Chemistry laboratories cool the condensers of rotary evaporators, small jacketed reactors and instruments with tap water. That wastes water and never gets below the mains temperature. They need a benchtop recirculating chiller: a unit that keeps a few litres of liquid cold and pumps it round a loop through two hoses. Some users also draw the liquid back from an open vessel, so the return must pull as well as the outlet push.

The chiller stands in a row with other instruments, which may cover both of its sides. Front and rear stay free, and the hoses leave at the rear. Users fill it from above, see how full it is, and set temperature and pump speed in front. They clean the air inlet monthly without tools and drain the unit without tilting it. Two people carry it. It only has to cool, not heat.

| Need | Target or limit |
|---|---|
| Volume | 2,500 a year |
| Cooling, room at 30 °C | 350 W at 20 °C liquid; 100 W at −15 °C |
| Pump | 0.25 bar against a closed valve; 15 l/min through short open hoses |
| Pull at the return | 0.15 bar |
| Liquid held | 3.5 l or more |
| Liquids | water, glycol and ethanol mixtures, returning at up to 70 °C |
| Hose connections | M16 x 1 male, for hoses of 12 mm bore |
| Data | RS 232 and USB |
| Size over all fittings | 250 wide, 530 high, 550 mm deep |
| Mass | 35 kg |
| Supply | 230 V, 350 W |
| Safety | IP 21; a 12 mm finger reaches nothing live or turning |
| Overfilling | 0.5 l too much does no harm |
| Production cost | 900 euros |

## Design

**What 350 watts has to pay for**

The supply limit equals the cooling target, so the machine must move more heat than the power it takes, once pump and fan are paid. Thermoelectric modules would have about 30 K across them and don't give that. A vapour-compression circuit does. I choose a variable-speed compressor of 220 W. With the fan at 12 W, the pump motor at 40 W and the expansion valve at 4 W the sum is 276 W before the control board and supply losses.

The other load cases are carrying, where each end takes half of 35 kg, or 172 N, and a tank at −15 °C in a humid room, where all bare cold metal sweats.

**Cold above, warm below**

Neighbours may cover the sides, so air must go in at the front and out at the rear. The compressor is 140 mm wide. Beside it, a 250 mm housing leaves 110 mm for a tank, but a pump casing 76 mm wide with 20 mm of foam on either side already needs 116 mm. A tank behind the compressor would stand in the exhaust air.

So I stack them. The lower housing holds condenser, fan and compressor in one straight air path. A folded deck at 272 mm carries tank, pump and controls. The filler is then on top, the ports are high at the rear, and the tank drains by gravity.

**Getting rid of the heat**

I size the circuit for 400 W of cooling, so the condenser takes up to 400 + 220 = 620 W. It has 78 aluminium fins of 180 x 60 mm: 78 x 2 x 0.18 x 0.06 = 1.7 m² before the tube holes. Eight copper hairpins are expanded into the fins. A 120 mm fan stands behind them and blows over the compressor. I estimate condensing at about 58 °C and 15 bar in a warm room, still to be tested; a switch stops the compressor at 20 bar. At that pressure the belled mouths of the hairpins see 2 MPa x 7.6 / (2 x 0.56) = 14 MPa, against about 34 MPa allowed for annealed copper at 90 °C.

A capillary tube would be the cheapest throttle, but its opening is fixed, while the cooling falls from 350 to 100 W over the range. A stepper expansion valve follows it, and a 0.2 l receiver keeps the liquid that the evaporator doesn't hold.

**Four litres, and where a fifth would go**

The evaporator is a stainless tube of 9.52 mm wound inside the tank. About 2.4 m of it lies in the liquid: π x 0.0095 x 2.4 = 0.07 m². The tank is 146 x 280 mm inside. At the full mark the liquid is 110 mm deep, so 0.039 m² x 110 mm gives 4.3 l, less about 0.3 l for coil and pump. A box folded and welded from sheet would need no drawing tool, but its corner seams would each need welding, passivating and a leak test. At 2,500 a year I draw the tank in one piece, with large corner radii and a flat rim.

An overflow tube has its mouth 2 mm above the full level and 8 mm below the cover, and leads out at the rear. The cover is sealed with sponge and the funnel sits in a rubber grommet, so surplus has one way out. The tank's floor falls 1° towards the drain. Foam surrounds the tank and covers its lid.

**One impeller, used twice**

A pump beside the tank would need a shaft seal under liquid or a magnetic coupling, and its cold casing would need foam of its own. I hang the pump in the tank and set its motor on a plastic stool above the cover, so that the lip seal meets only spray and vapour.

One stage pushes and a second pulls from the return. The vanes reach from 10.5 to 27.5 mm radius. At 2,900 rpm their ends run at 3.2 and 8.35 m/s, which gives 1,000 x (8.35² − 3.2²) / 2 = 30 kPa, or 0.3 bar at zero flow. Straight radial vanes work either way up, so one moulding serves both stages. Back to back, their thrusts nearly cancel. The pump mouldings are PEEK, which bears ethanol and hot return liquid. The loop's narrowest pipe bore is 9 mm in the barbs, where 15 l/min runs at 3.9 m/s.

**Cost decides what is stainless and what is repeated**

Stainless sheet goes only where it is seen or wet. Base, uprights and control-panel carrier are galvanised sheet. The deck shows in the waist between the housings and catches drips, so it is powder-coated steel. All of these are laser-cut and folded, which needs no tools of their own at this volume and asks for one bend radius and holes clear of the bends.

Front and rear grille come from one mould, and the two side panels and the two condenser end plates are each one part used twice. Bezel, grilles and rear frame are injection-moulded PC-ABS, with walls of 2.5 to 3 mm and draft. Ports, barbs and valve are turned; tubes are bent by CNC; the tank's insulation is moulded foam. Compressor, fan, motor, receiver, drier, expansion valve, sensors, 24 V supply and mains inlet are bought.

**Hands, hoses and drips**

The user pulls the front grille off its rubber grommets to reach the filter and the drain valve. The bezel has a finger notch below for carrying. The rear frame has a hold 110 mm wide under its window, with two extra screws just above it.

The ports pass through a plastic block, which holds their hexagons against the spanner. With nylon washers under the nuts outside, it keeps them off the rear plate. Foam sleeves cover the cold refrigerant lines, the risers and the overflow inside.

**Order of assembly**

1. Build the condenser on the front upright, and fit it, the shroud, receiver, compressor and rear upright to the base. Put the drain valve in the front upright.
2. Weld coil, drain and overflow into the tank. Set it in its jacket on the deck, and braze the cold lines on the bench with the deck upside down.
3. Lower the deck on the frame, braze the last two joints, test, evacuate and charge. Then slide the fan in from the side.
4. Fit the cover with pump and sensors, then foam cap, risers, funnel and rear plate.
5. Fit the control panel, slide the hood on from the rear, and close with rear frame, side panels, filter, grilles and lid.

**Check against the brief**

- Cooling, 350 W and 100 W: to be tested.
- Pump, 0.25 bar and 15 l/min: to be tested; 0.3 bar calculated at zero flow.
- Pull of 0.15 bar: to be tested. The return hose must be full of liquid first, as the stage can't draw air.
- Liquid: met, about 4 l against 3.5 l.
- Liquids and 70 °C return: to be tested. Hot ethanol mixtures give off flammable vapour, which the vented plug and the open overflow let out; ignition sources near both must be assessed before release.
- M16 x 1 ports, 12 mm barbs: met.
- RS 232 and USB: not shown. The sockets are at the rear, but the board's circuit and software aren't in the model yet.
- Level and settings in front: five lamps, two readouts and nine keys are drawn; they wait for the same circuit.
- Size: met, 220 x 476.5 x 494 mm over lid grip and barbs, within 250 x 530 x 550 mm.
- Mass: to be tested; I estimate 29 kg.
- Carrying: 172 N at each hold isn't proven. Bending of bezel and rear frame and the pull on their screws must be calculated, then tested.
- Supply: to be tested; 276 W by ratings, before control board and losses.
- Finger of 12 mm: met. Air slots are 8.4 mm in the grilles and 8 mm in the rear upright behind, and through the open filler the impellers lie over 100 mm away, beyond the 80 mm of a test finger.
- IP 21 and 0.5 l overfill: to be tested.
- Volume: the processes suit 2,500 a year.
- Cost: not costed, so 900 euros is open until parts, tools and labour are priced. Shared parts, folded sheet and limited stainless serve it.

Some weak spots remain. Port threads, union nuts and barbs are bare outside the housing and will sweat, as will the drain hose and valve inside; all of them still need foam covers. Draining needs the grille off and a screwdriver. The pump comes out only after hood, rear plate, risers, funnel and foam cap. The refrigerant circuit is brazed shut, so its repair needs a refrigeration workshop.

design.py (build123d, millimetres) builds the pieces and their assembly, and ends with product, the parts list, where each made piece names the folder of its shop programs. Its other words: bodies: what moves as one, the first standing still; joins: how the copies of a body hold; joints: a tree, each at 0 in the pose drawn; after: joints that move first; holds_by: the pair that keeps a setting, or hand, or load; loose: taken away before the rest moves; stops: copies that meet at the end of a range; cables: drawn only; order: each copy with the way it comes from, and how far; show: about six seconds of the product at work; yearly: how many are made in a year; spec: the ratings, loads, sizes and flows of such a product; fills: oil, gas, sand, potting or vacuum in a vessel, not drawn. Part 1 of 3:

FILE: design.py
"""Benchtop recirculating chiller, 400 W: a refrigeration unit below, tank, pump and controls above."""
from math import asin, cos, degrees, pi, radians, sin, sqrt, tan

from build123d import *


# Housing
WIDTH, DEPTH, HEIGHT = 220, 458, 475
MID = DEPTH / 2
SKIRT, SHOULDER, HEAD = 5, 283, 305  # levels: foot and top of the lower housing, foot of the upper
CORNER, WALL, DRAFT = 6, 2.5, 1  # mouldings
ROOT_R, RIB_R, SHUT_OFF = WALL / 2, 0.7, 3  # their inside corners, the roots of ribs, and the lean where steel shuts on steel
SKIN, SKIN_X, SKIN_R = 1, WIDTH / 2 - 0.5, 4.5  # stainless panels: thickness, outer face, radius inside the long edges
T, BEND_R, RELIEF = 1.5, 1.5, 1.5  # chassis sheet
HEM_R, HEM_H, RIB = 1, 5.5, 1.8  # open hems at the foot of the panels; ribs in the mouldings
FLAT = T + BEND_R  # from a flange's outer face to the flat
GRILLE_T, GRILLE_NOTCH = 23.5, (72, 59, 15)  # notch: half widths below and above, height
SLOTS, SLOT_TOP, SLOT_PITCH, SLOT_H, SLOT_THROAT, SLOT_DEEP = 13, 223.5, 13.7, 8.4, 3.9, 10
WAIST_X, WAIST_Y = 95, 35
HOOD_END, HOOD_TOP = 432, HEIGHT - 0.5
LID_W, LID_L, LID_Y, LID_GAP, LID_H = 167, 140, 171, 1.2, 8  # the opening; gap and height of the lid
GRIP_W, GRIP_L, GRIP_Y, GRIP_RIM, GRIP_H = 93, 39, 162, 4, 14
HAND, GRILLE_ROOF, FRAME_ROOF = 110, 28, -76  # finger holds: width, and how high they reach in grille and rear frame
FRAME_T, FRAME_WINDOW = DEPTH - HOOD_END - 1, (-86, -60, 86, 72)  # the window, from the frame's middle

# Control panel: x across, y up its slope, z out of its face
LEAN, BEZEL_T, BEZEL_WALL, BEZEL_NOTCH = 10, 30, 3, (72, 60, 11)
PANEL = Location((0, 0, HEAD), (90 - LEAN, 0, 0))
RECESS, FILM, KEY_FILM, MARGIN, EMBOSS = 0.8, 0.5, 0.3, 2.5, 0.5  # depths of recess, films and key domes
KEYPAD, LEVEL_FILM, NAME_STRIP = (-58, 57, 95, 139), (-95, 57, -65.5, 139), (-58, 38.5, 95, 54)  # left, bottom, right, top
WINDOW, APERTURE = (-43.5, 89.5, 79.5, 119.5), (-35, 97, 71.5, 115)
KEY, FILM_R, WINDOW_R, LOCK_D = 10, 2.5, 1, 3
KEYS = [*[(x + 15 * k, 79) for x in (-20, 35.5) for k in range(3)], *[(x, 128.5) for x in (-48.5, 65.5, 85)]]
READOUTS, READOUT, DIGIT_PITCH = [(-7, 106), (53, 106)], (34, 17, 8), 8
LAMP = (3.6, 5.4)
LEVEL_LAMPS = [(-80.5, 105 + 6 * k) for k in range(-2, 3)]
LOCK_LAMP, RUN_LAMP = (77, 133.5), (-30, 110)
BOARD, BOARD_T, BOARD_Z = (-92, 44, 94, 142), 1.6, -10  # outline, thickness, top face: 0.2 of play under the keys
BOARD_HOLES = [(-68, 70), (-68, 136), (22.5, 72), (22.5, 136), (84, 72), (86, 112)]
PLUGS = {name: (-72 + 16 * k, 51) for k, name in enumerate("power fan inverter pressure valve probe level pump serial usb".split())}
PLUGS["pipes"] = (-65, 60)
BULKHEAD, LIP = 33, 3  # the carrier lies so far behind the face; the hood laps the lip
CARRIER, BOSS_X, BOSS_ROWS = (16, 160, 19), 80, (30, 152)  # its foot, top and flanges; the bezel's bosses

# Chassis
BASE_Z, DECK_Z, LEDGE_Z = 12, 272, HEAD + 8  # undersides of base, deck and the deck's ledges
FRAME_X, FRAME_Y, EAR_X = 106, GRILLE_T + SKIN, 78.5  # outer faces of the uprights, inner edges of their ears
LEDGE_Y, GUSSET = 84, (55, 74, 410)  # where the ledges begin; front, back and level of the gussets' tops
PLATE_Y = HOOD_END - SKIN - T  # inner face of the rear plate
PILOT, CLEAR = 2.7, 4  # holes for sheet screws of 3.5
PEGS, PEG_D, PEG_BEAD, PEG_HOLE = [(x, z) for x in (-80, 80) for z in (31, 250)], 7, 7.2, 10  # the grilles' pegs, in grommets
INLET_AT, SERIAL_AT, USB_AT, EARTH_AT = (-70, 360), (68, 385), (68, 345), (-30, 345)  # x, z on the rear plate
CLIP_D, CLIP_T, CLIP_X = 10, 1.2, -13  # cable clips: bundle, band, from the stud to the bundle
SOCKET_PITCH, JACK_THREAD = 25, (2.85, 0.635)  # screws of the data sockets, as on a D-sub 9; 4-40 UNC
SUPPLY_AT, SUPPLY_HOLES, GUARD_EARTH_AT = (-7, 209), (105, 77), (82, 185)  # on the rear upright

# Refrigeration
FINS, FIN_T, FIN_PITCH, FIN_DEEP, FIN_HIGH = 78, 0.2, 1.8, 60, 180
FIN_X = ((FINS - 1) * FIN_PITCH + FIN_T) / 2
COND_Y, COND_Z, ROW_PITCH, TIER_PITCH, TIERS = 69.5, 135, 30, 22.5, 8  # middle of the condenser
ROWS = [COND_Y - ROW_PITCH / 2, COND_Y + ROW_PITCH / 2]
LEVELS = [COND_Z + TIER_PITCH * (k - (TIERS - 1) / 2) for k in range(TIERS)]
HAIRPIN, LINE, COIL, RISER, DRAIN = (6.35, 0.7), (8, 0.8), (9.52, 0.9), (12, 1), (8, 1)  # tubes: diameter, wall
FIN_BORE, SWELL, BRAZE_GAP = HAIRPIN[0] + 0.2, 0.32, 0.1  # the collars; what expanding adds to the tubes' bore; play in the sockets
FIN_TUBES = GridLocations(TIER_PITCH, ROW_PITCH, TIERS, len(ROWS)).locations
PIPE_R, COIL_R, RISER_R, HOSE_R = ROW_PITCH / 2, 20, 24, 18  # bend radii
SOCKET_X, LAP, PIPE_X = 75, 7, 102  # where the lines begin, how far they lap, where they run
SHROUD_X, SHROUD_Y = 87, 120
FAN_S, FAN_T, FAN_PITCH, FAN_BORE, FAN_HUB, FAN_FLANGE = 120, 38, 105, 115.6, 54, 5
POT, POT_Y, POT_Z, POT_FEET = (140, 170, 155), 285, BASE_Z + T + 14, (170, 70)  # compressor, its foot plate's underside
DISCHARGE_AT, SUCTION_AT = (POT_Y - 15, 130), (-30, POT_Y + 30)  # its stubs: y, z and x, y
DRIER_D, DRIER_L, LINING, CLAMP_X, CLAMP_T = 18, 80, 1.5, -15, 0.8  # drier and valve body sit in lined clips on the shroud
DRIER_AT, SWITCH_Z = (84, SHROUD_Y + T + CLAMP_T + LINING + DRIER_D / 2, 98), 118
RECEIVER, RECEIVER_AT, RECEIVER_TAP = (50, 120, 1.5, 5), (-12, 166, 41), 55  # 0.2 l: diameter, length, wall, corner; x where its lines begin
RECEIVER_FOOT, RECEIVER_HOLES = (80, 52, 3), [(s * 30, 37) for s in (-1, 1)]
RECEIVER_RISE = LEVELS[0] - RECEIVER_AT[2]  # its inlet lies so far over its axis, its outlet as far under
THROTTLE_Z, THROTTLE_OUT = 194, (24, 6)  # the expansion valve's foot; reach and height of its outlet
LOOP_Y, LOOP_Z, CROSS_Z, SUCTION_X = 220, 75, 150, -85  # vibration loops and crossings of the lines

# Tank and pump
TANK_W, TANK_L, TANK_R, TANK_DEEP, TANK_FALL = 146, 280, 35, 118, 1  # inside; the floor falls to the drain
TANK_Y, RIM_Z, FLANGE, FLANGE_R = 232, 412, (186, 320), 30  # the foam jacket has the flange's outline
GASKET_T, SPACER, COVER_T = 3, (7, 4.3, 2), 2  # spacers stop the sponge gasket at two thirds of its thickness
COVER_Z = RIM_Z + SPACER[2] + COVER_T  # its top face
CAP_T, CAP_WALL, CAP_SKIRT = 12, 8, 34  # foam over the cover
CAP_Z = COVER_Z + CAP_T
POSTS, RIM_BOLTS = [(x, y) for x in (-73, 73) for y in (-140, 140)], [(-86, 0), (86, 0), (0, -153), (0, 153)]  # from the tank's middle
POST_L, POST_AF, POST_THREAD, POST_HOLE = RIM_Z - SKIN - DECK_Z - T, 10, 12, (3.3, 15)  # M4 in both ends
TAIL_X, TAIL_Y, TAIL_Z = 30, 184, 180  # ends of the evaporator, far enough from the foam to be brazed
COIL_X, COIL_Y, COIL_Z, COIL_PITCH, TURNS, STAY = 62, 124, 302, 12, 3, (3, 10, 48)
STUB_Y, STUB_Z, STUB_L, VALVE_Z, SPOUT_X, BEAD = 114, 258, 34, 240, 42, (1, 3)  # drain; what a hose bead DIN 71550 adds, and its length
BRIM_Y, BRIM_Z, OVERFLOW_Z, OVERFLOW_END, DEBURR = 348, 406, 370, 475, 0.3  # the overflow's mouth lies 2 over the level of 4 l
SPOUT_D, SPOUT_L, SPOUT_HOLE, FUNNEL_RIM = 34, 20, 40, 6  # the funnel's spout sticks in a grommet
FUNNEL_PEGS, FUNNEL_PEG = [(-23, -20), (23, 20)], (3, 6)  # square it to the lid's opening
PROBE_AT, LEVEL_AT, FLOAT_Z, FLOAT_TRAVEL = (-35, 238), (35, 238), 400, 64  # the float reads 1.4 to 4 l
PUMP_Y, STAND_OFF, CASE = 296, (7, 75), (110, 76, 12)  # flats and length of the stand-offs; outline of the casing
PUMP_Z, STAGE, LID_STAGE, BUSH_L = COVER_Z - 2 * COVER_T - STAND_OFF[1], 11, 14, 5  # underside of the pump plate; heights of the tiers
PUMP_BOLTS, RISER_X, RISER_HOLE, EYE = (66, 62), 41, 16, 22
MOTOR_D, MOTOR_L, MOTOR_FLANGE, MOTOR_BOLTS, MOTOR_PILOT, MOTOR_SHAFT = 57, 40, 5, 47.14, (38.1, 1.6), 6.35  # NEMA 23
STOOL, STOOL_T, STOOL_H, STOOL_BOSS = (76, 72), 3, 15, 27  # the motor's stool: foot, its thickness, height, boss in the cover
LIP_SEAL, LIP_SEAL_Z, STOOL_RING = (22, 7), -4.5, (30, 2)  # shaft seal DIN 3760 A and the O-ring on the cover
IMPELLER_D, VANES, VANE_H, HUB_H, TIP_GAP = 56, 6, 6, 6, 0.5  # 8.5 m/s at 2900 rpm gives 0.3 bar
SHAFT_D, SEAT_D, SEAT_FLAT, TIP_D = 10, 6, 2.5, 5
BUSH_Z, SLEEVE_L = PUMP_Z - STAGE - LID_STAGE, BUSH_L + 2 * TIP_GAP
IMPELLERS = [BUSH_Z + BUSH_L + TIP_GAP, BUSH_Z - TIP_GAP]  # suction and pressure, back to back so that their thrusts cancel
SHAFT_TOP, SHAFT_HEAD, SHAFT_SOCKET, SET_SCREW_Z = COVER_Z + STOOL_H - 2.5, (16, 8.5), 19, -4
SHAFT_STEPS = [IMPELLERS[0] + HUB_H - SHAFT_TOP, IMPELLERS[1] - HUB_H + 1 - SHAFT_TOP, IMPELLERS[1] - HUB_H - 8 - SHAFT_TOP]  # shoulder, thread, tip
PORT_Z, PORT_THREAD, PORT_L, PORT_BORE, FLAT_SEAL = 443, 16, 40, 10, 1.2  # M16 x 1, out past the rear frame; a flat seal as squeezed
PORT_COLLAR, PORT_TAIL, PORT_SOCKET, THREAD_RELIEF = (22, 7), (15, 12), 8, (14.4, 2)  # hexagon or diameter, and length
BLOCK_T, BLOCK_SPIGOT = 3, 20  # plastic keeps the cold ports off the rear plate
PORT_Y = PLATE_Y - BLOCK_T
BARB_D, BARB_BORE, BARB_L, BARB_COLLAR, BARB_CREST, BARB_TEETH = 12, 9, 26, (14.6, 5), 12.8, (9, 15, 21)  # for hose of 12 bore
UNION_AF, UNION_L, UNION_BACK, UNION_THREAD, UNION_BORE = 19, 16, 2, 12, 13
VALVE_NOSE, VALVE_L, VALVE_BARB, VALVE_SEAT, VALVE_OUT, VALVE_LIFT = 15.5, 30, 16, -24, -18.5, 4  # along its axis
VALVE_D, VALVE_BORE, VALVE_WAY, RING_Z, RING_GROOVE = 20, 8, 5, 13.5, (10.8, 1)  # groove for a snap ring DIN 7993 B10
HOOP, SPINDLE_Z = 0.6, 2  # the spindle's chamfer, which keeps the snap ring in its groove; its thread ends 4 short of the tapping
SPINDLE_THREAD, STEM_D, NEEDLE_D, NEEDLE_Z, SEAL_Z, SEAL_GROOVE = 10, 7.9, 6.6, -15, -11, (5.6, 2.2)  # M10 x 1
POINT = tan(radians(31))  # slope of a drill's point

LOW, HIGH = (Align.CENTER, Align.CENTER, Align.MIN), (Align.CENTER, Align.CENTER, Align.MAX)
UP, DOWN, RIGHT, LEFT, FRONT = Rot(0, 0, 0), Rot(180, 0, 0), Rot(0, 90, 0), Rot(0, -90, 0), Rot(90, 0, 0)
BACK = Rot(0, 0, 180) * FRONT
TURNED = Pos(0, DEPTH, 0) * Rot(0, 0, 180)  # front for back
SIDES = (-1, 1)


def grid(x, y):
    return [(i * x / 2, j * y / 2) for i in SIDES for j in SIDES]


def both_ends(places):
    return [*places, *[TURNED * place for place in places]]


def on_plate(x, z):
    return Pos(x, PLATE_Y + T, z) * BACK


# Places of units and fasteners, z out of the face that they bear on
TANK, COVER, PUMP = Pos(0, TANK_Y, RIM_Z), Pos(0, TANK_Y, COVER_Z), Pos(0, PUMP_Y, PUMP_Z)
FUNNEL, MOTOR_FOOT, SHAFT = Pos(0, LID_Y, CAP_Z), Pos(0, PUMP_Y, COVER_Z), Pos(0, PUMP_Y, SHAFT_TOP)
MOTOR = MOTOR_FOOT * Pos(0, 0, STOOL_H)
CONDENSER, COMPRESSOR = Pos(0, COND_Y, COND_Z), Pos(0, POT_Y, POT_Z)
FAN = Pos(0, SHROUD_Y + T + FAN_T, COND_Z) * FRONT * Rot(0, 0, -90)
VALVE = Pos(0, FRAME_Y + T, VALVE_Z) * FRONT
THROTTLE = Pos(*DRIER_AT[:2], THROTTLE_Z)
GRILLE, REAR_FRAME = Pos(0, GRILLE_T, 0) * FRONT, Pos(0, HOOD_END, (HEAD + HEIGHT) / 2) * BACK
SUPPLY = Pos(SUPPLY_AT[0], FRAME_Y + T, SUPPLY_AT[1]) * BACK
PORTS = [Pos(s * RISER_X, PORT_Y, PORT_Z) * BACK for s in SIDES]
FEET = both_ends([Pos(s * 85, 62, BASE_Z) for s in SIDES])
MOUNTS = [Pos(x, POT_Y + y, BASE_Z + T) for x, y in grid(*POT_FEET)]
PEG_GROMMETS = [Pos(x, FRAME_Y, z) * FRONT for x, z in PEGS]
CABLE_GROMMETS = [Pos(x, y, DECK_Z + T) for x, y in ((-45, 55), (-67, DEPTH - 55))]  # the rear one lies clear of the supply
RISER_GROMMETS = [Pos(s * RISER_X, PUMP_Y, z) for z in (COVER_Z, PUMP_Z + COVER_T) for s in SIDES]
BASE_SCREWS = [Pos(s * 92, 37, BASE_Z) * DOWN for s in SIDES]
DECK_SCREWS = [Pos(s * 85, 54, DECK_Z + T) for s in SIDES]
PANEL_SCREWS = [Pos(s * 97, GRILLE_T, z) * FRONT for s in SIDES for z in (50, 240)]
CONDENSER_SCREWS = [Pos(x, FRAME_Y, COND_Z + z) * FRONT for x, z in grid(160, 140)]
SHROUD_SCREWS = [Pos(x, SHROUD_Y + T, COND_Z + z) * BACK for x, z in grid(160, 110)]
PLATE_SCREWS = [on_plate(s * 84, 294) for s in SIDES]
HOOD_SCREWS = [REAR_FRAME * Pos(x, y, WALL) for x, y in grid(196, 70)]
GRIP_SCREWS = [REAR_FRAME * Pos(s * 35, (FRAME_ROOF + FRAME_WINDOW[1]) / 2, WALL) for s in SIDES]
BOND_SCREWS = [REAR_FRAME * Pos(s * 98, 0) for s in SIDES]  # metal on metal: they earth the hood
BEZEL_SCREWS = [PANEL * Pos(s * BOSS_X, y, -BULKHEAD - T) * DOWN for s in SIDES for y in BOSS_ROWS]
CARRIER_SCREWS = [PANEL * Pos(s * WAIST_X, y, -BULKHEAD - 11) * Rot(0, s * 90, 0) for s in SIDES for y in (35, 105)]
BOARD_SCREWS = [PANEL * Pos(x, y, BOARD_Z - BOARD_T) * DOWN for x, y in BOARD_HOLES]
FAN_STUDS = [Pos(x, SHROUD_Y, COND_Z + z) * BACK for x, z in grid(FAN_PITCH, FAN_PITCH)]
PIPE_STUDS = [Pos(DRIER_AT[0] + CLAMP_X, SHROUD_Y, z) * BACK for z in (COND_Z, THROTTLE_Z + 19)]
RECEIVER_STUDS = [Pos(RECEIVER_AT[0] + x, RECEIVER_AT[1] + y, BASE_Z) for x, y in RECEIVER_HOLES]
POST_SCREWS = [Pos(x, TANK_Y + y, DECK_Z) * DOWN for x, y in POSTS]
COVER_SCREWS = [COVER * Pos(x, y) for x, y in POSTS + RIM_BOLTS]
MOTOR_SCREWS = [MOTOR * Pos(x, y, MOTOR_FLANGE) for x, y in grid(MOTOR_BOLTS, MOTOR_BOLTS)]
STOOL_SCREWS = [MOTOR_FOOT * Pos(x, y, STOOL_T) for x, y in grid(*PUMP_BOLTS)]
PUMP_SCREWS = [Pos(x, PUMP_Y + y, BUSH_Z - STAGE) * DOWN for x, y in grid(*PUMP_BOLTS)]
SUPPLY_SCREWS = [SUPPLY * Pos(x, y, -T) * DOWN for x, y in grid(*SUPPLY_HOLES)]
JACK_POSTS, SOCKET_SCREWS = ([on_plate(x + s * SOCKET_PITCH / 2, z) for s in SIDES] for x, z in (SERIAL_AT, USB_AT))
EARTH_STUDS = [on_plate(*EARTH_AT) * DOWN, TURNED * Pos(GUARD_EARTH_AT[0], FRAME_Y, GUARD_EARTH_AT[1]) * BACK]
DECK_CLIPS, CAP_CLIPS = [Pos(-63, y, DECK_Z) * Rot(0, 180, 0) for y in (105, 320)], [Pos(82, y, CAP_Z) for y in (105, 350)]
SENSORS = [Pos(*at, COVER_Z) for at in (PROBE_AT, LEVEL_AT)]
COIL_SENSORS = [Pos(s * 57, TAIL_Y, CROSS_Z) * LEFT for s in SIDES]  # outlet and inlet: their difference is the superheat
CONDENSER_SENSOR = Pos(PIPE_X, 108, LEVELS[0]) * FRONT * Rot(0, 0, 90)


def rounded(points, radii):
    """Straight runs from corner to corner, joined by bends."""
    with BuildLine() as path:
        here = points[0]
        for a, b, c, radius in zip(points, points[1:], points[2:], radii):
            before, after = (b - a).normalized(), (c - b).normalized()
            reach = radius * tan(radians(before.get_angle(after) / 2))
            if (b - before * reach - here).length > 0.01:
                Line(here, b - before * reach)
            here = b + after * reach
            TangentArc(b - before * reach, here, tangent=before)
        Line(here, points[-1])
    return path.wire()


def folded(plane, corners, start, end, t=T, r=BEND_R):
    """Bent sheet, from start to end along the plane's axis. The metal lies to the left of the corners."""
    points, way = [Vector(p) for p in corners], sum(plane.z_dir)
    radii = [r + t if (b - a).cross(c - b).Z > 0 else r for a, b, c in zip(points, points[1:], points[2:])]
    with BuildPart() as sheet:
        with BuildSketch(plane.offset(start * way)):
            with BuildLine():
                add(rounded(points, radii))
                offset(amount=t, side=Side.LEFT)
            make_face()
        extrude(amount=(end - start) * way, dir=plane.z_dir)
    return sheet.part


def bent_tube(route, size, radius):
    """Tube along the corners of a route."""
    points = [Vector(p) for p in route]
    with BuildPart() as tube:
        with BuildSketch(Plane(points[0], z_dir=points[1] - points[0])):
            Circle(size[0] / 2)
            Circle(size[0] / 2 - size[1], mode=Mode.SUBTRACT)
        sweep(path=rounded(points, [radius] * len(points)))
    return tube.part


def beaded_tube(route, size, radius):
    """The same, with a bead for a hose 2 before its chamfered end."""
    (d, wall), (rise, long), end = size, BEAD, Vector(route[-1])
    outside = [(d, 2), (d + rise, 2 + long / 3), (d + rise, 2 + 2 * long / 3), (d, 2 + long)]
    with BuildPart() as tube:
        add(bent_tube(route, size, radius))
        with Locations(Plane(end, z_dir=Vector(route[-2]) - end)):
            add(revolved(*outside))
            add(revolved(*[(u - 2 * wall, z) for u, z in outside]), mode=Mode.SUBTRACT)
            add(revolved((d - 2 * DEBURR, 0), (d + 2 * DEBURR, 2 * DEBURR), (d + 2 * DEBURR, 0)), mode=Mode.SUBTRACT)
    return tube.part


def revolved(*profile):
    """Round piece from (diameter, z) corners."""
    with BuildPart() as piece:
        with BuildSketch(Plane.XZ):
            Polygon(*[(d / 2, z) for d, z in profile], align=None)
        revolve(axis=Axis.Z)
    return piece.part


def ring(outside, bore, top, bottom=0):
    return revolved((bore, bottom), (outside, bottom), (outside, top), (bore, top))


def holes(places, d, frame=UP, depth=6):
    """Holes under these places, in the piece being built, whose own place is frame."""
    with Locations(*[frame.inverse() * place for place in places]):
        Cylinder(d / 2, 2 * depth, mode=Mode.SUBTRACT)


def roots(piece, z):
    """The edges in which walls, ribs and bosses rise from the floor at this level."""
    faces = piece.faces().filter_by(Plane.XY).filter_by_position(Axis.Z, z - 0.01, z + 0.01)
    rising = piece.faces().filter_by(lambda face: (face.center().Z - z) * faces[0].normal_at().Z > 0.01)
    return ShapeList(set(faces.edges()) & set(rising.edges()))


def field(box, radius, grow=0):
    left, bottom, right, top = box
    with BuildSketch() as patch:
        with Locations(((left + right) / 2, (bottom + top) / 2)):
            RectangleRounded(right - left + 2 * grow, top - bottom + 2 * grow, radius + grow)
    return patch.sketch


# Chassis


def make_base():
    with BuildPart() as base:
        add(folded(Plane.XZ, [(-FRAME_X, 32), (-FRAME_X, BASE_Z), (FRAME_X, BASE_Z), (FRAME_X, 32)], FRAME_Y, DEPTH - FRAME_Y))
        holes(both_ends(BASE_SCREWS), CLEAR)
        holes(FEET, 6.4)
        holes(MOUNTS, 8.7)
        holes(RECEIVER_STUDS, 5)
    return base.part


def upright():
    half, top = FRAME_X - FLAT - 0.5, DECK_Z - FLAT - 0.5
    with BuildPart() as frame:
        add(folded(Plane.YZ, [(68, DECK_Z), (FRAME_Y, DECK_Z), (FRAME_Y, BASE_Z + T), (46, BASE_Z + T)], -half, half))
        add(folded(Plane.XY, [(-FRAME_X, 42), (-FRAME_X, FRAME_Y), (FRAME_X, FRAME_Y), (FRAME_X, 42)], 33, top))
        with Locations((0, 62, DECK_Z)):
            Box(2 * EAR_X, 40, 2 * FLAT, mode=Mode.SUBTRACT)  # leaves two ears under the deck
        holes(BASE_SCREWS + DECK_SCREWS + PANEL_SCREWS, PILOT)
        holes(PEG_GROMMETS, PEG_HOLE)
    return frame.part


def make_front_upright():
    with BuildPart() as frame:
        add(upright())
        with BuildSketch(Plane(Pos(0, FRAME_Y, COND_Z) * FRONT)):
            RectangleRounded(2 * FIN_X - 8, FIN_HIGH - 8, 2)  # the filter is tucked behind the rim of this window
        extrude(amount=-T, mode=Mode.SUBTRACT)
        holes(CONDENSER_SCREWS, CLEAR)
        holes([VALVE], PORT_THREAD + 0.3)
        holes([VALVE * Pos(SPOUT_X, 0)], DRAIN[0] + 0.5)  # the spout keeps the valve from turning
    return frame.part


def make_rear_upright():
    with BuildPart() as frame:
        add(upright())
        with BuildSketch(Plane(Pos(0, FRAME_Y, 101) * FRONT)):
            with GridLocations(11, 1, 16, 1):
                SlotOverall(112, 8, rotation=90)  # exhaust slots, too narrow for a finger
        extrude(amount=-T, mode=Mode.SUBTRACT)
        holes(SUPPLY_SCREWS, 3.4)
        holes(EARTH_STUDS[1:], 4, TURNED)
    return frame.part


def make_deck():
    front, back, low, half = WAIST_Y + FLAT + 0.5, PLATE_Y - FLAT - 1, LEDGE_Z - FLAT, WAIST_X - FLAT - 0.5
    rail, eaves, (near, far, top) = SKIN_X - SKIN - HEM_R - T / 2, DEPTH - FRAME_Y + 2, GUSSET
    with BuildPart() as deck:
        add(folded(Plane.XZ, [(-WAIST_X, low), (-WAIST_X, DECK_Z), (WAIST_X, DECK_Z), (WAIST_X, low)], front, back))
        add(folded(Plane.YZ, [(WAIST_Y, low), (WAIST_Y, DECK_Z), (MID, DECK_Z)], -half, half))
        add(folded(Plane.YZ, [(MID, DECK_Z), (eaves, DECK_Z), (eaves, DECK_Z - 8)], -88, 88))  # sheds any water outside the rear upright
        for s in SIDES:  # ledges, whose lips stand in the hood's hems, and tabs for the rear plate
            add(folded(Plane.XZ, [(s * WAIST_X, HEAD), (s * WAIST_X, LEDGE_Z), (s * rail, LEDGE_Z), (s * rail, HEAD + SKIN + HEM_R)][::s], LEDGE_Y, back))
            add(folded(Plane.XY, [(s * WAIST_X, MID), (s * WAIST_X, PLATE_Y), (s * 76, PLATE_Y)][::s], SHOULDER + 2, low - RELIEF))
        with BuildSketch(Plane.YZ.offset(-WAIST_X), Plane.YZ.offset(WAIST_X - T)):  # gussets that carry the control panel
            Polygon((front, low), (LEDGE_Y - 2, low), (far, top), (near, top), align=None)
        extrude(amount=T)
        holes(both_ends(DECK_SCREWS) + CARRIER_SCREWS, CLEAR)
        holes(PLATE_SCREWS, PILOT)
        holes(POST_SCREWS, 4.5)
        holes(DECK_CLIPS, 4)
        holes(CABLE_GROMMETS + [Pos(x, y, DECK_Z) for x, y in ((0, STUB_Y), (-TAIL_X, TAIL_Y), (TAIL_X, TAIL_Y))], 16)
    return deck.part


def make_panel_carrier():
    x, (foot, top, flange) = WAIST_X - T, CARRIER
    with BuildPart() as carrier:
        add(folded(Plane.XZ, [(x, -BULKHEAD - flange), (x, -BULKHEAD), (-x, -BULKHEAD), (-x, -BULKHEAD - flange)], foot, top))
        with BuildSketch(Plane.XY.offset(-BULKHEAD)):
            add(field((-80, 42, 80, 66), 6))  # way to the board's plugs
        extrude(amount=-T, mode=Mode.SUBTRACT)
        holes(BEZEL_SCREWS, 4.5, PANEL)
        holes(CARRIER_SCREWS, PILOT, PANEL)
    return carrier.part


def make_rear_plate():
    with BuildPart() as plate:
        with BuildSketch(Plane(on_plate(0, 0))):
            add(field((-105, LEDGE_Z + 2, 105, HEIGHT - 5), 3))
            add(field((-WAIST_X, SHOULDER + 1, WAIST_X, PORT_Z), 2))
        extrude(amount=-T)
        with BuildSketch(Plane(on_plate(*INLET_AT))):
            RectangleRounded(27.5, 47.5, 1.5)  # cut-out of an IEC 60320 C14 inlet with switch
        with BuildSketch(Plane(on_plate(*SERIAL_AT))):
            RectangleRounded(20.5, 11.4, 3.4)  # rear-mount cut-out of a D-sub 9, IEC 60807-3
            SlotCenterToCenter(SOCKET_PITCH, 3.1)
        with BuildSketch(Plane(on_plate(*USB_AT))):
            RectangleRounded(13, 12, 1)
        extrude(amount=-T, mode=Mode.SUBTRACT)
        holes(PORTS, BLOCK_SPIGOT + 0.4)
        holes([on_plate(0, OVERFLOW_Z)], 16)
        holes(PLATE_SCREWS, CLEAR)
        holes(HOOD_SCREWS + BOND_SCREWS + GRIP_SCREWS, PILOT)
        holes(SOCKET_SCREWS, 3.4)
        holes(EARTH_STUDS[:1], 4)
    return plate.part


# Outer panels and mouldings


def hem(foot, start, end, s=1):
    """The foot of a stainless panel, turned in and up"""
    inner = SKIN_X - 2 * (SKIN + HEM_R)
    return folded(Plane.XZ, [(s * inner, foot + HEM_H), (s * inner, foot), (s * SKIN_X, foot), (s * SKIN_X, foot + 3 * HEM_H)][::s], start, end, SKIN, HEM_R)


def make_side_panel():
    top, ends, lap = SHOULDER - 0.5, (GRILLE_T, DEPTH - GRILLE_T), 90
    knee, inset = top - SKIN - SKIN_R - RELIEF, SKIN + BEND_R + 1  # relief where the bends meet
    with BuildPart() as panel:
        add(folded(Plane.XY, [(lap, ends[0]), (SKIN_X, ends[0]), (SKIN_X, ends[1]), (lap, ends[1])], SKIRT + SKIN + HEM_R + RELIEF, knee - RELIEF, SKIN))
        add(folded(Plane.XZ, [(SKIN_X, COND_Z), (SKIN_X, top), (WAIST_X + 0.8, top)], ends[0] + inset, ends[1] - inset, SKIN, SKIN_R))
        add(folded(Plane.XZ, [(SKIN_X, knee), (SKIN_X, top), (WAIST_X + 0.8, top)], ends[0] + 0.3, ends[1] - 0.3, SKIN, SKIN_R))
        add(hem(SKIRT, ends[0] + inset, ends[1] - inset))
        holes(both_ends(PANEL_SCREWS), CLEAR)
    return panel.part


def folded_hood():
    foot, middle, tab, ends = HEAD + HEM_H, (HEAD + HEIGHT) / 2, 92, (BEZEL_T + 1.6, HOOD_END - 0.3)
    with BuildPart() as hood:
        add(folded(Plane.XZ, [(SKIN_X, foot), (SKIN_X, HOOD_TOP), (-SKIN_X, HOOD_TOP), (-SKIN_X, foot)], *ends, SKIN, SKIN_R))
        with Locations((0, HOOD_END, middle)):  # relief beside the tabs
            Box(2 * WIDTH, 2 * (SKIN + BEND_R), tab + 2 * RELIEF, mode=Mode.SUBTRACT)
        for s in SIDES:  # hems that slide along the deck's lips, and tabs under the rear frame
            add(hem(HEAD, *ends, s))
            add(folded(Plane.XY, [(s * SKIN_X, MID), (s * SKIN_X, HOOD_END), (s * 91, HOOD_END)][::s], middle - tab / 2, middle + tab / 2, SKIN))
        with Locations(PANEL * Pos(0, 90, -BEZEL_T - 0.6)):
            Box(2 * WIDTH, 2 * WIDTH, WIDTH, align=LOW, mode=Mode.SUBTRACT)
        with BuildSketch(Plane((0, LID_Y, HOOD_TOP))):
            RectangleRounded(LID_W, LID_L, 1)
        extrude(amount=-SKIN, mode=Mode.SUBTRACT)
        holes(HOOD_SCREWS + BOND_SCREWS, CLEAR)
    return hood.part


def make_hood():
    with BuildPart() as hood:
        add(folded_hood())
        top = hood.faces().filter_by(Plane.XY).sort_by(Axis.Z)[-2:]
        chamfer([edge for face in top for edge in face.inner_wires().edges()], DEBURR)  # a hand reaches through the opening for the plug
    return hood.part


def make_lid():
    x, y, inset = LID_W / 2 - LID_GAP, LID_L / 2 - LID_GAP, 2 * SKIN + 0.2
    with BuildPart() as lid:
        add(folded(Plane.XZ, [(x, -LID_H), (x, 0), (-x, 0), (-x, -LID_H)], inset - y, y - inset, SKIN, SKIN))
        add(folded(Plane.YZ, [(y, -LID_H), (y, 0), (-y, 0), (-y, -LID_H)], inset - x, x - inset, SKIN, SKIN))
        with BuildSketch(Plane((0, GRIP_Y - LID_Y, 0))):
            RectangleRounded(GRIP_W - 2 * GRIP_RIM + 0.3, GRIP_L - 2 * GRIP_RIM + 0.3, 3)
        extrude(amount=-SKIN, mode=Mode.SUBTRACT)
    return lid.part


def make_grip():
    w, l = GRIP_W - 2 * GRIP_RIM, GRIP_L - 2 * GRIP_RIM
    with BuildPart() as grip:
        with BuildSketch():
            RectangleRounded(GRIP_W, GRIP_L, 2)
        extrude(amount=2, taper=2)
        with BuildSketch():
            RectangleRounded(w, l, 3.5)
        extrude(amount=-GRIP_H, taper=DRAFT)
        fillet(grip.faces().sort_by(Axis.Z)[0].edges(), ROOT_R + 1.7)
        with BuildSketch(Plane.YZ):  # barbs that snap under the lid
            Polygon((-l / 2 - 0.7, -SKIN - 0.1), (-l / 2 + 0.5, -7), (l / 2 - 0.5, -7), (l / 2 + 0.7, -SKIN - 0.1), align=None)
        extrude(amount=15, both=True)
        with BuildSketch(Plane.XY.offset(2)):
            RectangleRounded(w - 3.4, l - 3.4, 2)
        extrude(amount=-GRIP_H, taper=DRAFT, mode=Mode.SUBTRACT)
        fillet(roots(grip, 2 - GRIP_H), ROOT_R)
    return grip.part


def grille_outline():
    (wide, narrow, high), x = GRILLE_NOTCH, WIDTH / 2
    with BuildSketch() as outline:
        half = [(narrow, SKIRT + high), (wide, SKIRT), (x, SKIRT), (x, SHOULDER)]
        Polygon(*half, *[(-u, v) for u, v in half[::-1]], align=None)
        fillet(outline.vertices().filter_by(lambda v: abs(v.X) < x or v.Y > SKIRT), CORNER)
    return outline.sketch


def slot_row(section, width):
    with BuildPart() as row:
        with BuildSketch(Plane.YZ):
            with Locations(*[(SLOT_TOP - k * SLOT_PITCH, 0) for k in range(SLOTS)]):
                add(section)
        extrude(amount=width / 2, both=True)
    return row.part


def grille_slots():
    back = GRILLE_T - SLOT_DEEP
    with BuildSketch() as slot:
        Polygon((0, GRILLE_T), (-SLOT_H, GRILLE_T), (-SLOT_THROAT, back), (-0.5, back), align=None)
    return slot_row(slot.sketch, 2 * WIDTH)


def grille_louvres():
    """The sloping floor of each slot, with a round root behind the face."""
    back, inner, foot = GRILLE_T - SLOT_DEEP, GRILLE_T - WALL, -SLOT_H - WALL - 1
    root = (-SLOT_H - WALL + WALL * (SLOT_H - SLOT_THROAT) / SLOT_DEEP, inner)
    with BuildSketch() as louvre:
        Polygon((-SLOT_H, GRILLE_T), (foot, GRILLE_T), (foot, inner), root, (-SLOT_THROAT - WALL, back), (-SLOT_THROAT, back), align=None)
        fillet(louvre.vertices().sort_by_distance(root)[0], ROOT_R)
    return slot_row(louvre.sketch, WIDTH - 4)


def finger_room(roof, depth):
    """Room for a hand to hook behind a moulding's face, up to this level"""
    with BuildPart() as room:
        extrude(field((-HAND / 2, roof - 20, HAND / 2, roof), 3, 0.6), amount=depth - WALL, taper=SHUT_OFF)
        fillet(room.faces().sort_by(Axis.Z)[-1].edges(), ROOT_R)
    return room.part


def make_grille():
    inner = GRILLE_T - WALL
    with BuildPart() as grille:
        extrude(grille_outline(), amount=GRILLE_T, dir=(0, 0, 1), taper=DRAFT)
        fillet(grille.faces().sort_by(Axis.Z)[-1].edges(), 1.5)
        with BuildSketch():
            add(grille_outline())
            offset(amount=-WALL)
        extrude(amount=inner, dir=(0, 0, 1), taper=DRAFT, mode=Mode.SUBTRACT)
        fillet(roots(grille, inner), ROOT_R)
        add(grille_louvres())
        with BuildSketch(Plane.XY.offset(inner)):  # ribs behind the louvres
            with Locations((-35, COND_Z + 3), (35, COND_Z + 3)):
                Rectangle(1.7, SLOTS * SLOT_PITCH + 8)
        extrude(amount=-SLOT_DEEP - 1, taper=DRAFT)
        add(grille_slots(), mode=Mode.SUBTRACT)
        add(finger_room(GRILLE_ROOF, GRILLE_T), mode=Mode.SUBTRACT)
        with BuildSketch():  # tongue that reaches the waist
            with Locations((0, SHOULDER - WALL / 2)):
                Rectangle(2 * (WAIST_X - 2), WALL)
        extrude(amount=GRILLE_T - WAIST_Y + 0.5, taper=DRAFT)
        with Locations(*PEGS):  # hollow pegs, whose beads catch behind the grommets
            add(revolved((PEG_D + 0.5, inner), (PEG_D, -4.5), (PEG_BEAD, -5.5), (PEG_D - 1, -9), (4, -9), (3.4, inner)))
        fillet(roots(grille, inner).filter_by(lambda edge: abs(edge.length - pi * (PEG_D + 0.5)) < 0.01), ROOT_R)
    return grille.part


def frame_wells(screws):
    return [tuple((REAR_FRAME.inverse() * place).position)[:2] for place in screws]


def make_rear_frame():
    high, sill = HEIGHT - HEAD, FRAME_WINDOW[1]
    with BuildPart() as frame:
        with BuildSketch():
            RectangleRounded(WIDTH, high, CORNER)
        extrude(amount=FRAME_T, taper=DRAFT)
        fillet(frame.faces().sort_by(Axis.Z)[-1].edges(), 1.5)
        with BuildSketch():
            RectangleRounded(WIDTH - 2 * WALL, high - 2 * WALL, CORNER - WALL)
        extrude(amount=FRAME_T - WALL, taper=DRAFT, mode=Mode.SUBTRACT)
        extrude(field(FRAME_WINDOW, CORNER, WALL), amount=FRAME_T - 1, taper=-DRAFT)  # window to the connectors
        with BuildSketch():  # the rear carrying grip lies under the window, ribbed to it and screwed to the plate
            add(field((-HAND / 2 - WALL, 1 - high / 2, HAND / 2 + WALL, FRAME_ROOF + WALL), 0.5))
            with Locations(*[(x, (FRAME_ROOF + sill) / 2) for x in (-HAND / 2, 0, HAND / 2)]):
                Rectangle(RIB - 0.4, sill - FRAME_ROOF - WALL)
            with Locations(*frame_wells(GRIP_SCREWS)):
                Rectangle(12, sill - FRAME_ROOF - WALL)
        extrude(amount=FRAME_T - WALL, taper=-DRAFT / 2)
        with Locations(*frame_wells(HOOD_SCREWS)):  # screw wells
            Cone(6, 6.4, FRAME_T - 1, align=LOW)
        fillet(roots(frame, FRAME_T - WALL), ROOT_R)
        add(finger_room(FRAME_ROOF, FRAME_T), mode=Mode.SUBTRACT)
        extrude(field(FRAME_WINDOW, CORNER), amount=FRAME_T, taper=-DRAFT, mode=Mode.SUBTRACT)
        with Locations(*frame_wells(GRIP_SCREWS)):
            Cylinder(5.5, SKIN, align=HIGH)
        with Locations(*frame_wells(HOOD_SCREWS + GRIP_SCREWS)):
            add(revolved((0, -SKIN), (CLEAR, -SKIN), (CLEAR, WALL), (8, WALL), (8.8, FRAME_T), (0, FRAME_T)), mode=Mode.SUBTRACT)
    return frame.part


# Control panel


def bezel_section(depth, inset, floor=None):
    """The bezel's outline so far behind its face: top and bottom stay level, the sides open by the draft."""
    x, rise = WIDTH / 2 - (BEZEL_T - depth) * tan(radians(DRAFT)), depth * tan(radians(LEAN))
    top = (HEIGHT - HEAD) / cos(radians(LEAN)) + rise
    box = (inset - x, rise + inset if floor is None else floor, x - inset, top - inset)
    return Pos(0, 0, -depth) * field(box, CORNER - inset)


def bezel_ribs():
    """Bosses for the board and the carrier, on a layer of the face; ribs tie them to the walls and to the carrying grip"""
    with BuildPart() as ribs:
        extrude(bezel_section(BEZEL_WALL, 0.5), amount=0.5)
        with BuildSketch(Plane.XY.offset(-BEZEL_WALL)):
            with Locations(*[(0, y) for y in BOSS_ROWS]):
                Rectangle(WIDTH - 4, RIB)
            with Locations(*[(k * BOSS_X / 2, BOSS_ROWS[0]) for k in range(-2, 3)]):
                Rectangle(RIB, BOSS_ROWS[0] - BEZEL_NOTCH[2] - 2, align=(Align.CENTER, Align.MAX))
        extrude(amount=BEZEL_WALL - BULKHEAD, taper=DRAFT / 2)
        with Locations(*[(x, y, BOARD_Z) for x, y in BOARD_HOLES]):
            Cone(3, 3.2, -BOARD_Z - BEZEL_WALL, align=LOW)
        with Locations(*[(s * BOSS_X, y, -BULKHEAD) for s in SIDES for y in BOSS_ROWS]):
            Cone(4.2, 4.5, BULKHEAD - BEZEL_WALL, align=LOW)
        fillet(roots(ribs, -BEZEL_WALL), RIB_R)
    return ribs.part


def make_bezel():
    (wide, narrow, high), back = BEZEL_NOTCH, BEZEL_T + LIP
    with BuildPart() as bezel:
        loft([bezel_section(0, 0), bezel_section(BEZEL_T, 0)])
        fillet(bezel.faces().sort_by(Axis.Z)[-1].edges(), 1.5)
        extrude(bezel_section(BEZEL_T, 1.8, high + 0.6), amount=-LIP, taper=DRAFT)
        loft([bezel_section(BEZEL_WALL, 3.2, high + 3.2), bezel_section(back, 3.2, high + 2.8)], mode=Mode.SUBTRACT)
        fillet(roots(bezel, -BEZEL_WALL), BEZEL_WALL / 2)
        add(bezel_ribs())
        with BuildPart(mode=Mode.SUBTRACT) as room:  # finger room behind the notch
            extrude(Pos(0, 0, -BEZEL_WALL) * field((3.6 - WIDTH / 2, -high, WIDTH / 2 - 3.6, high), 2), amount=-back, taper=-DRAFT)
            fillet(room.faces().sort_by(Axis.Z)[-1].edges(), BEZEL_WALL / 2)
        with BuildSketch() as notch:
            Polygon((-2 * wide + narrow, -high), (2 * wide - narrow, -high), (narrow, high), (-narrow, high), align=None)
            fillet(notch.vertices().group_by(Axis.Y)[-1], CORNER)
        extrude(amount=-back, mode=Mode.SUBTRACT)
        with BuildSketch():
            add(field((*LEVEL_FILM[:2], *KEYPAD[2:]), 2, MARGIN))
            add(field((*NAME_STRIP[:2], *KEYPAD[2:]), 2, MARGIN))
        extrude(amount=-RECESS, mode=Mode.SUBTRACT)
        extrude(field(WINDOW, WINDOW_R, 0.1) + level_slot(3.5), amount=-RECESS - FILM, mode=Mode.SUBTRACT)
        with BuildSketch():
            add(field(APERTURE, 0.5))
            add(level_slot())
            with Locations(*KEYS):
                Circle(KEY / 2)
            with Locations(LOCK_LAMP):
                Circle(LOCK_D / 2)
        extrude(amount=-BEZEL_WALL, mode=Mode.SUBTRACT)
        with Locations(*BOARD_HOLES):  # pilot holes for the board and the carrier
            add(ring(2.3, 0, -BEZEL_WALL, BOARD_Z), mode=Mode.SUBTRACT)
        with Locations(*[(s * BOSS_X, y, -BULKHEAD) for s in SIDES for y in BOSS_ROWS]):
            Cone(1.7, 1.4, BULKHEAD - BEZEL_WALL, align=LOW, mode=Mode.SUBTRACT)
    return bezel.part


def level_slot(grow=0.3):
    (x, low), (_, high) = LEVEL_LAMPS[0], LEVEL_LAMPS[-1]
    return field((x - LAMP[0] / 2, low - LAMP[1] / 2, x + LAMP[0] / 2, high + LAMP[1] / 2), 0.1, grow)


def key_pads():
    with BuildPart() as pads:
        with BuildSketch():
            with Locations(*KEYS):
                RectangleRounded(KEY + 2 * EMBOSS, KEY + 2 * EMBOSS, 1 + EMBOSS)
        extrude(amount=EMBOSS, taper=45)
    return pads.part


def make_keypad():
    with BuildPart() as film:
        with BuildSketch():
            add(field(KEYPAD, FILM_R))
            add(field(WINDOW, WINDOW_R), mode=Mode.SUBTRACT)
            with Locations(LOCK_LAMP):
                Circle(LOCK_D / 2, mode=Mode.SUBTRACT)
        extrude(amount=KEY_FILM)
        add(Pos(0, 0, KEY_FILM) * key_pads())
        add(key_pads(), mode=Mode.SUBTRACT)
    return film.part


def make_level_film():
    with BuildPart() as film:
        with BuildSketch():
            add(field(LEVEL_FILM, FILM_R))
            add(level_slot(), mode=Mode.SUBTRACT)
        extrude(amount=FILM)
    return film.part


def make_level_window():
    with BuildPart() as pane:
        extrude(level_slot(3.3), amount=FILM)  # closes the slot, under the film
    return pane.part


def make_name_strip():
    with BuildPart() as film:
        extrude(field(NAME_STRIP, 2), amount=FILM)
    return film.part


def make_window():
    with BuildPart() as pane:
        extrude(field(WINDOW, WINDOW_R, -0.1), amount=FILM)
    return pane.part


def make_display_mask():
    with BuildPart() as mask:
        with BuildSketch():
            add(field(WINDOW, WINDOW_R, -0.1))
            add(field(APERTURE, 0.5), mode=Mode.SUBTRACT)
        extrude(amount=FILM)
    return mask.part


def make_board():
    with BuildPart() as board:
        with BuildSketch():
            add(field(BOARD, 3))
            with Locations(*BOARD_HOLES):
                Circle(1.6, mode=Mode.SUBTRACT)
        extrude(amount=BOARD_T)
    return board.part


# Condenser and refrigerant lines


def tube_places(x):
    return [Pos(x, y, z) * RIGHT for y in ROWS for z in LEVELS]


def make_fin_pack():
    with BuildPart() as pack:
        with Locations(*[(0, 0, k * FIN_PITCH) for k in range(FINS)]):
            Box(FIN_HIGH, FIN_DEEP, FIN_T, align=LOW)
        with Locations(*FIN_TUBES):
            Cylinder(FIN_BORE / 2 + FIN_T, 2 * FIN_X, align=LOW)
            Cylinder(FIN_BORE / 2, 2 * FIN_X, align=LOW, mode=Mode.SUBTRACT)
    return pack.part


def make_end_plate():
    front = FRAME_Y + T
    with BuildPart() as plate:
        add(folded(Plane.XY, [(SHROUD_X, SHROUD_Y), (FIN_X, SHROUD_Y), (FIN_X, front), (SHROUD_X, front)], COND_Z - FIN_HIGH / 2 - T, COND_Z + FIN_HIGH / 2 + T))
        holes(tube_places(FIN_X), FIN_BORE)
        holes(CONDENSER_SCREWS + SHROUD_SCREWS, PILOT)
    return plate.part


def make_shroud():
    top, bottom, back, front = COND_Z + FIN_HIGH / 2 + T, COND_Z - FIN_HIGH / 2 - T, SHROUD_Y + T, FRAME_Y + T + 0.5
    with BuildPart() as shroud:
        add(folded(Plane.YZ, [(front, bottom), (back, bottom), (back, top), (front, top)], 0.3 - FIN_X, FIN_X - 0.3))
        with BuildSketch(Plane(Pos(0, back, COND_Z) * FRONT)):
            RectangleRounded(2 * SHROUD_X, FIN_HIGH - 8, 3)
        extrude(amount=T)
        holes([Pos(0, back, COND_Z) * FRONT], FAN_BORE)
        holes(SHROUD_SCREWS, CLEAR)
        holes(FAN_STUDS, 4)
        holes(PIPE_STUDS, 5)
    return shroud.part


def u_route(mouth, crown, pitch):
    return [(mouth, -pitch / 2, 0), (crown, -pitch / 2, 0), (crown, pitch / 2, 0), (mouth, pitch / 2, 0)]


def coil_route():
    corners = [(-COIL_X, -COIL_Y), (-COIL_X, COIL_Y), (COIL_X, COIL_Y), (COIL_X, -COIL_Y)] * TURNS
    laps = [(x, TANK_Y + y, COIL_Z + k * COIL_PITCH / 4) for k, (x, y) in enumerate([(TAIL_X, -COIL_Y), *corners, (-TAIL_X, -COIL_Y)])]
    return [(TAIL_X, TAIL_Y, TAIL_Z), (TAIL_X, TAIL_Y, COIL_Z + 18), *laps, (-TAIL_X, TAIL_Y, laps[-1][2]), (-TAIL_X, TAIL_Y, TAIL_Z)]


CROWN_X, OUTLET_Z, SUMP_Z = -FIN_X - T - 4 - PIPE_R, THROTTLE_Z + THROTTLE_OUT[1], RECEIVER_AT[2] - RECEIVER_RISE

ROUTES = {
    "hairpin": (u_route(SOCKET_X + LAP, CROWN_X, ROW_PITCH), HAIRPIN, PIPE_R),
    "return bend": (u_route(SOCKET_X, PIPE_X, TIER_PITCH), HAIRPIN, TIER_PITCH / 2),
    "discharge": ([(SOCKET_X, ROWS[1], LEVELS[-1]), (PIPE_X, ROWS[1], LEVELS[-1]), (PIPE_X, LOOP_Y, LEVELS[-1]), (PIPE_X, LOOP_Y, LOOP_Z),
                   (PIPE_X, DISCHARGE_AT[0], LOOP_Z), (PIPE_X, *DISCHARGE_AT), (SOCKET_X, *DISCHARGE_AT)], HAIRPIN, PIPE_R),
    "liquid": ([(SOCKET_X, ROWS[1], LEVELS[0]), (PIPE_X, ROWS[1], LEVELS[0]), (PIPE_X, RECEIVER_AT[1], LEVELS[0]), (RECEIVER_TAP, RECEIVER_AT[1], LEVELS[0])], HAIRPIN, PIPE_R),
    "drier": ([(RECEIVER_TAP, RECEIVER_AT[1], SUMP_Z), (DRIER_AT[0], RECEIVER_AT[1], SUMP_Z), (*DRIER_AT[:2], LEVELS[0]), (*DRIER_AT[:2], DRIER_AT[2] + LAP)], HAIRPIN, PIPE_R),
    "injection": ([(DRIER_AT[0], DRIER_AT[1] + THROTTLE_OUT[0] - LAP, OUTLET_Z), (DRIER_AT[0], TAIL_Y, OUTLET_Z), (DRIER_AT[0], TAIL_Y, CROSS_Z),
                   (TAIL_X, TAIL_Y, CROSS_Z), (TAIL_X, TAIL_Y, TAIL_Z + LAP)], LINE, PIPE_R),
    "suction": ([(-TAIL_X, TAIL_Y, TAIL_Z + LAP), (-TAIL_X, TAIL_Y, CROSS_Z), (SUCTION_X, TAIL_Y, CROSS_Z), (SUCTION_X, SUCTION_AT[1], 230), (*SUCTION_AT, 230),
                 (*SUCTION_AT, POT_Z + POT[2] + 15 - LAP)], LINE, PIPE_R),
    "evaporator": (coil_route(), COIL, COIL_R),
    "riser": ([(0, PUMP_Y, PUMP_Z - 3), (0, PUMP_Y, PORT_Z), (0, PORT_Y - PORT_TAIL[1] + PORT_SOCKET, PORT_Z)], RISER, RISER_R),
    "overflow": ([(0, BRIM_Y, BRIM_Z), (0, BRIM_Y, OVERFLOW_Z), (0, OVERFLOW_END, OVERFLOW_Z)], RISER, HOSE_R),
    "spout": ([(6, 0, VALVE_OUT), (SPOUT_X, 0, VALVE_OUT), (SPOUT_X, 0, 18)], DRAIN, 2 * DRAIN[0]),
}


def make_hairpin():
    """Laced loosely through fins and end plates, then expanded into them and belled for the bends."""
    (d, wall), heel = HAIRPIN, CROWN_X + PIPE_R + 1
    bore = d - 2 * wall
    inside = [(bore, heel), (bore + SWELL, heel + 2), (bore + SWELL, SOCKET_X - 3), (d + BRAZE_GAP, SOCKET_X - 0.5), (d + BRAZE_GAP, SOCKET_X + LAP)]
    with BuildPart() as hairpin:
        add(bent_tube(u_route(heel, CROWN_X, ROW_PITCH), HAIRPIN, PIPE_R))
        with Locations(*[Pos(0, s * PIPE_R) * RIGHT for s in SIDES]):
            add(revolved(*inside, *[(sqrt(u ** 2 + d ** 2 - bore ** 2), x) for u, x in inside[::-1]]))
    return hairpin.part


def make_return_bend():
    return bent_tube(*ROUTES["return bend"])


def make_discharge_line():
    return bent_tube(*ROUTES["discharge"])


def make_liquid_line():
    return bent_tube(*ROUTES["liquid"])


def make_drier_line():
    return bent_tube(*ROUTES["drier"])


def make_injection_line():
    return bent_tube(*ROUTES["injection"])


def make_suction_line():
    return bent_tube(*ROUTES["suction"])


def make_evaporator():
    with BuildPart() as coil:
        add(bent_tube(*ROUTES["evaporator"]))
        holes([Pos(s * TAIL_X, TAIL_Y, TAIL_Z) for s in SIDES], LINE[0] + BRAZE_GAP, depth=LAP + 0.5)  # reamed sockets
    return coil.part


def make_coil_stay():
    with BuildPart() as stay:
        Box(*STAY, align=LOW)
    return stay.part


# Tank and funnel


def tub(grow):
    """The tank's inside, grown by a wall."""
    with BuildPart() as room:
        with BuildSketch():
            RectangleRounded(TANK_W + 2 * grow, TANK_L + 2 * grow, TANK_R + grow)
        extrude(amount=-TANK_DEEP - 10, taper=DRAFT)
        split(bisect_by=Plane(Location((0, 0, -TANK_DEEP - grow), (TANK_FALL, 0, 0))))
        fillet(room.faces().sort_by(Axis.Z)[0].edges(), 12 + grow)
    return room.part


def drawn_tub(width, length):
    with BuildPart() as tank:
        with BuildSketch():
            RectangleRounded(width, length, FLANGE_R)
        extrude(amount=-SKIN)
        add(tub(SKIN))
        fillet(tank.faces().filter_by(Plane.XY).sort_by(Axis.Z)[0].inner_wires()[0].edges(), 4)
        add(tub(0), mode=Mode.SUBTRACT)
        fillet(tank.faces().sort_by(Axis.Z)[-1].inner_wires()[0].edges(), 4 + SKIN)
    return tank.part


FLOOR_HOLES = [((0, STUB_Y - TANK_Y), DRAIN[0] + 0.1), *[((s * TAIL_X, TAIL_Y - TANK_Y), COIL[0] + 0.1) for s in SIDES]]
WALL_HOLE = ((0, TANK_L / 2, OVERFLOW_Z - RIM_Z), RISER[0] + 0.1)


def make_tank():
    with BuildPart() as tank:
        add(drawn_tub(*FLANGE))
        holes(COVER_SCREWS, 4.5, TANK)
        for at, d in FLOOR_HOLES:
            holes([Pos(*at, -TANK_DEEP)], d)
        holes([Pos(*WALL_HOLE[0]) * BACK], WALL_HOLE[1])
    return tank.part


def make_drain_stub():
    return ring(DRAIN[0], DRAIN[0] - 2 * DRAIN[1], STUB_L)


def make_overflow():
    return beaded_tube(*ROUTES["overflow"])


def jacket_slot():
    """Room for the overflow in its sleeve."""
    r, low = RISER[0] / 2 + 6, OVERFLOW_Z - RIM_Z
    mouth = r + (r - low) * tan(radians(SHUT_OFF))
    with BuildPart() as slot:
        with BuildSketch(Plane.XZ.offset(5 - TANK_L / 2)) as section:
            Polygon((-r, low - r), (r, low - r), (mouth, 0), (-mouth, 0), align=None)
            fillet(section.vertices().group_by(Axis.Y)[0], r - 1)
        extrude(amount=-60)
    return slot.part


def make_jacket():
    with BuildPart() as jacket:
        with BuildSketch(Plane.XY.offset(-SKIN - 8)):  # leaves room for the rim's nuts, inside the cap's skirt
            RectangleRounded(*FLANGE, FLANGE_R)
        extrude(amount=8 - POST_L, taper=DRAFT)
        fillet(jacket.faces().sort_by(Axis.Z)[0].edges(), 2)
        add(tub(SKIN), mode=Mode.SUBTRACT)
        add(jacket_slot(), mode=Mode.SUBTRACT)
        with Locations(*[(*at, -POST_L - SKIN) for at, _ in FLOOR_HOLES]):
            Cone(6.5, 7, 40, align=LOW, mode=Mode.SUBTRACT)
        with Locations(*[(*at, -POST_L - SKIN) for at in POSTS]):
            Cone(7.8, 6.4, POST_L, align=LOW, mode=Mode.SUBTRACT)
    return jacket.part


def make_jacket_cap():
    pocket = lambda d, deep, bore=0: revolved((0, 0), (d, 0), (d - 0.4, deep), *[(bore + 0.4, deep), (bore, CAP_T), (0, CAP_T)] if bore else [(0, deep)])
    with BuildPart() as cap:
        with BuildSketch(Plane.XY.offset(-CAP_SKIRT)):
            RectangleRounded(FLANGE[0] + 2 * CAP_WALL, FLANGE[1] + 2 * CAP_WALL, FLANGE_R + CAP_WALL)
        extrude(amount=CAP_SKIRT + CAP_T, taper=DRAFT)
        fillet(cap.faces().sort_by(Axis.Z)[-1].edges(), 4)
        with BuildSketch():
            RectangleRounded(FLANGE[0] + 0.2, FLANGE[1] + 0.2, FLANGE_R)
        extrude(amount=-CAP_SKIRT, taper=-DRAFT, mode=Mode.SUBTRACT)
        with BuildSketch(Plane(COVER.inverse() * MOTOR_FOOT)):
            RectangleRounded(STOOL[0] + 2, STOOL[1] + 2, 5)
        extrude(amount=STOOL_T + 4, taper=DRAFT, mode=Mode.SUBTRACT)
        with BuildSketch(Plane(COVER.inverse() * MOTOR_FOOT)):  # motor and risers
            RectangleRounded(MOTOR_D + 2, MOTOR_D + 2, 5)
            SlotCenterToCenter(2 * RISER_X, RISER[0] + 12.6)
        extrude(amount=CAP_T, taper=DRAFT, mode=Mode.SUBTRACT)
        for places, room in (([Pos(0, LID_Y, COVER_Z)], pocket(SPOUT_HOLE + 10, 3, SPOUT_D + 0.5)), (SENSORS, pocket(20, 6, 10.5)), (COVER_SCREWS, pocket(10, 4))):
            with Locations(*[COVER.inverse() * place for place in places]):
                add(room, mode=Mode.SUBTRACT)
        with Locations(*[COVER.inverse() * FUNNEL * Pos(*at) for at in FUNNEL_PEGS]):
            Cone(FUNNEL_PEG[0] / 2 - 0.05, FUNNEL_PEG[0] / 2 + 0.1, FUNNEL_PEG[1] + 1, align=HIGH, mode=Mode.SUBTRACT)
    return cap.part


def make_post():
    core, deep = POST_HOLE
    with BuildPart() as post:
        with BuildSketch():
            RegularPolygon(POST_AF / 2, 6, major_radius=False)
        extrude(amount=POST_L)
        with Locations(UP, Pos(0, 0, POST_L) * DOWN):
            add(revolved((0, 0), (4, 0), (4, POST_THREAD), (core, POST_THREAD), (core, deep), (0, deep + core / 2 * POINT)), mode=Mode.SUBTRACT)
    return post.part
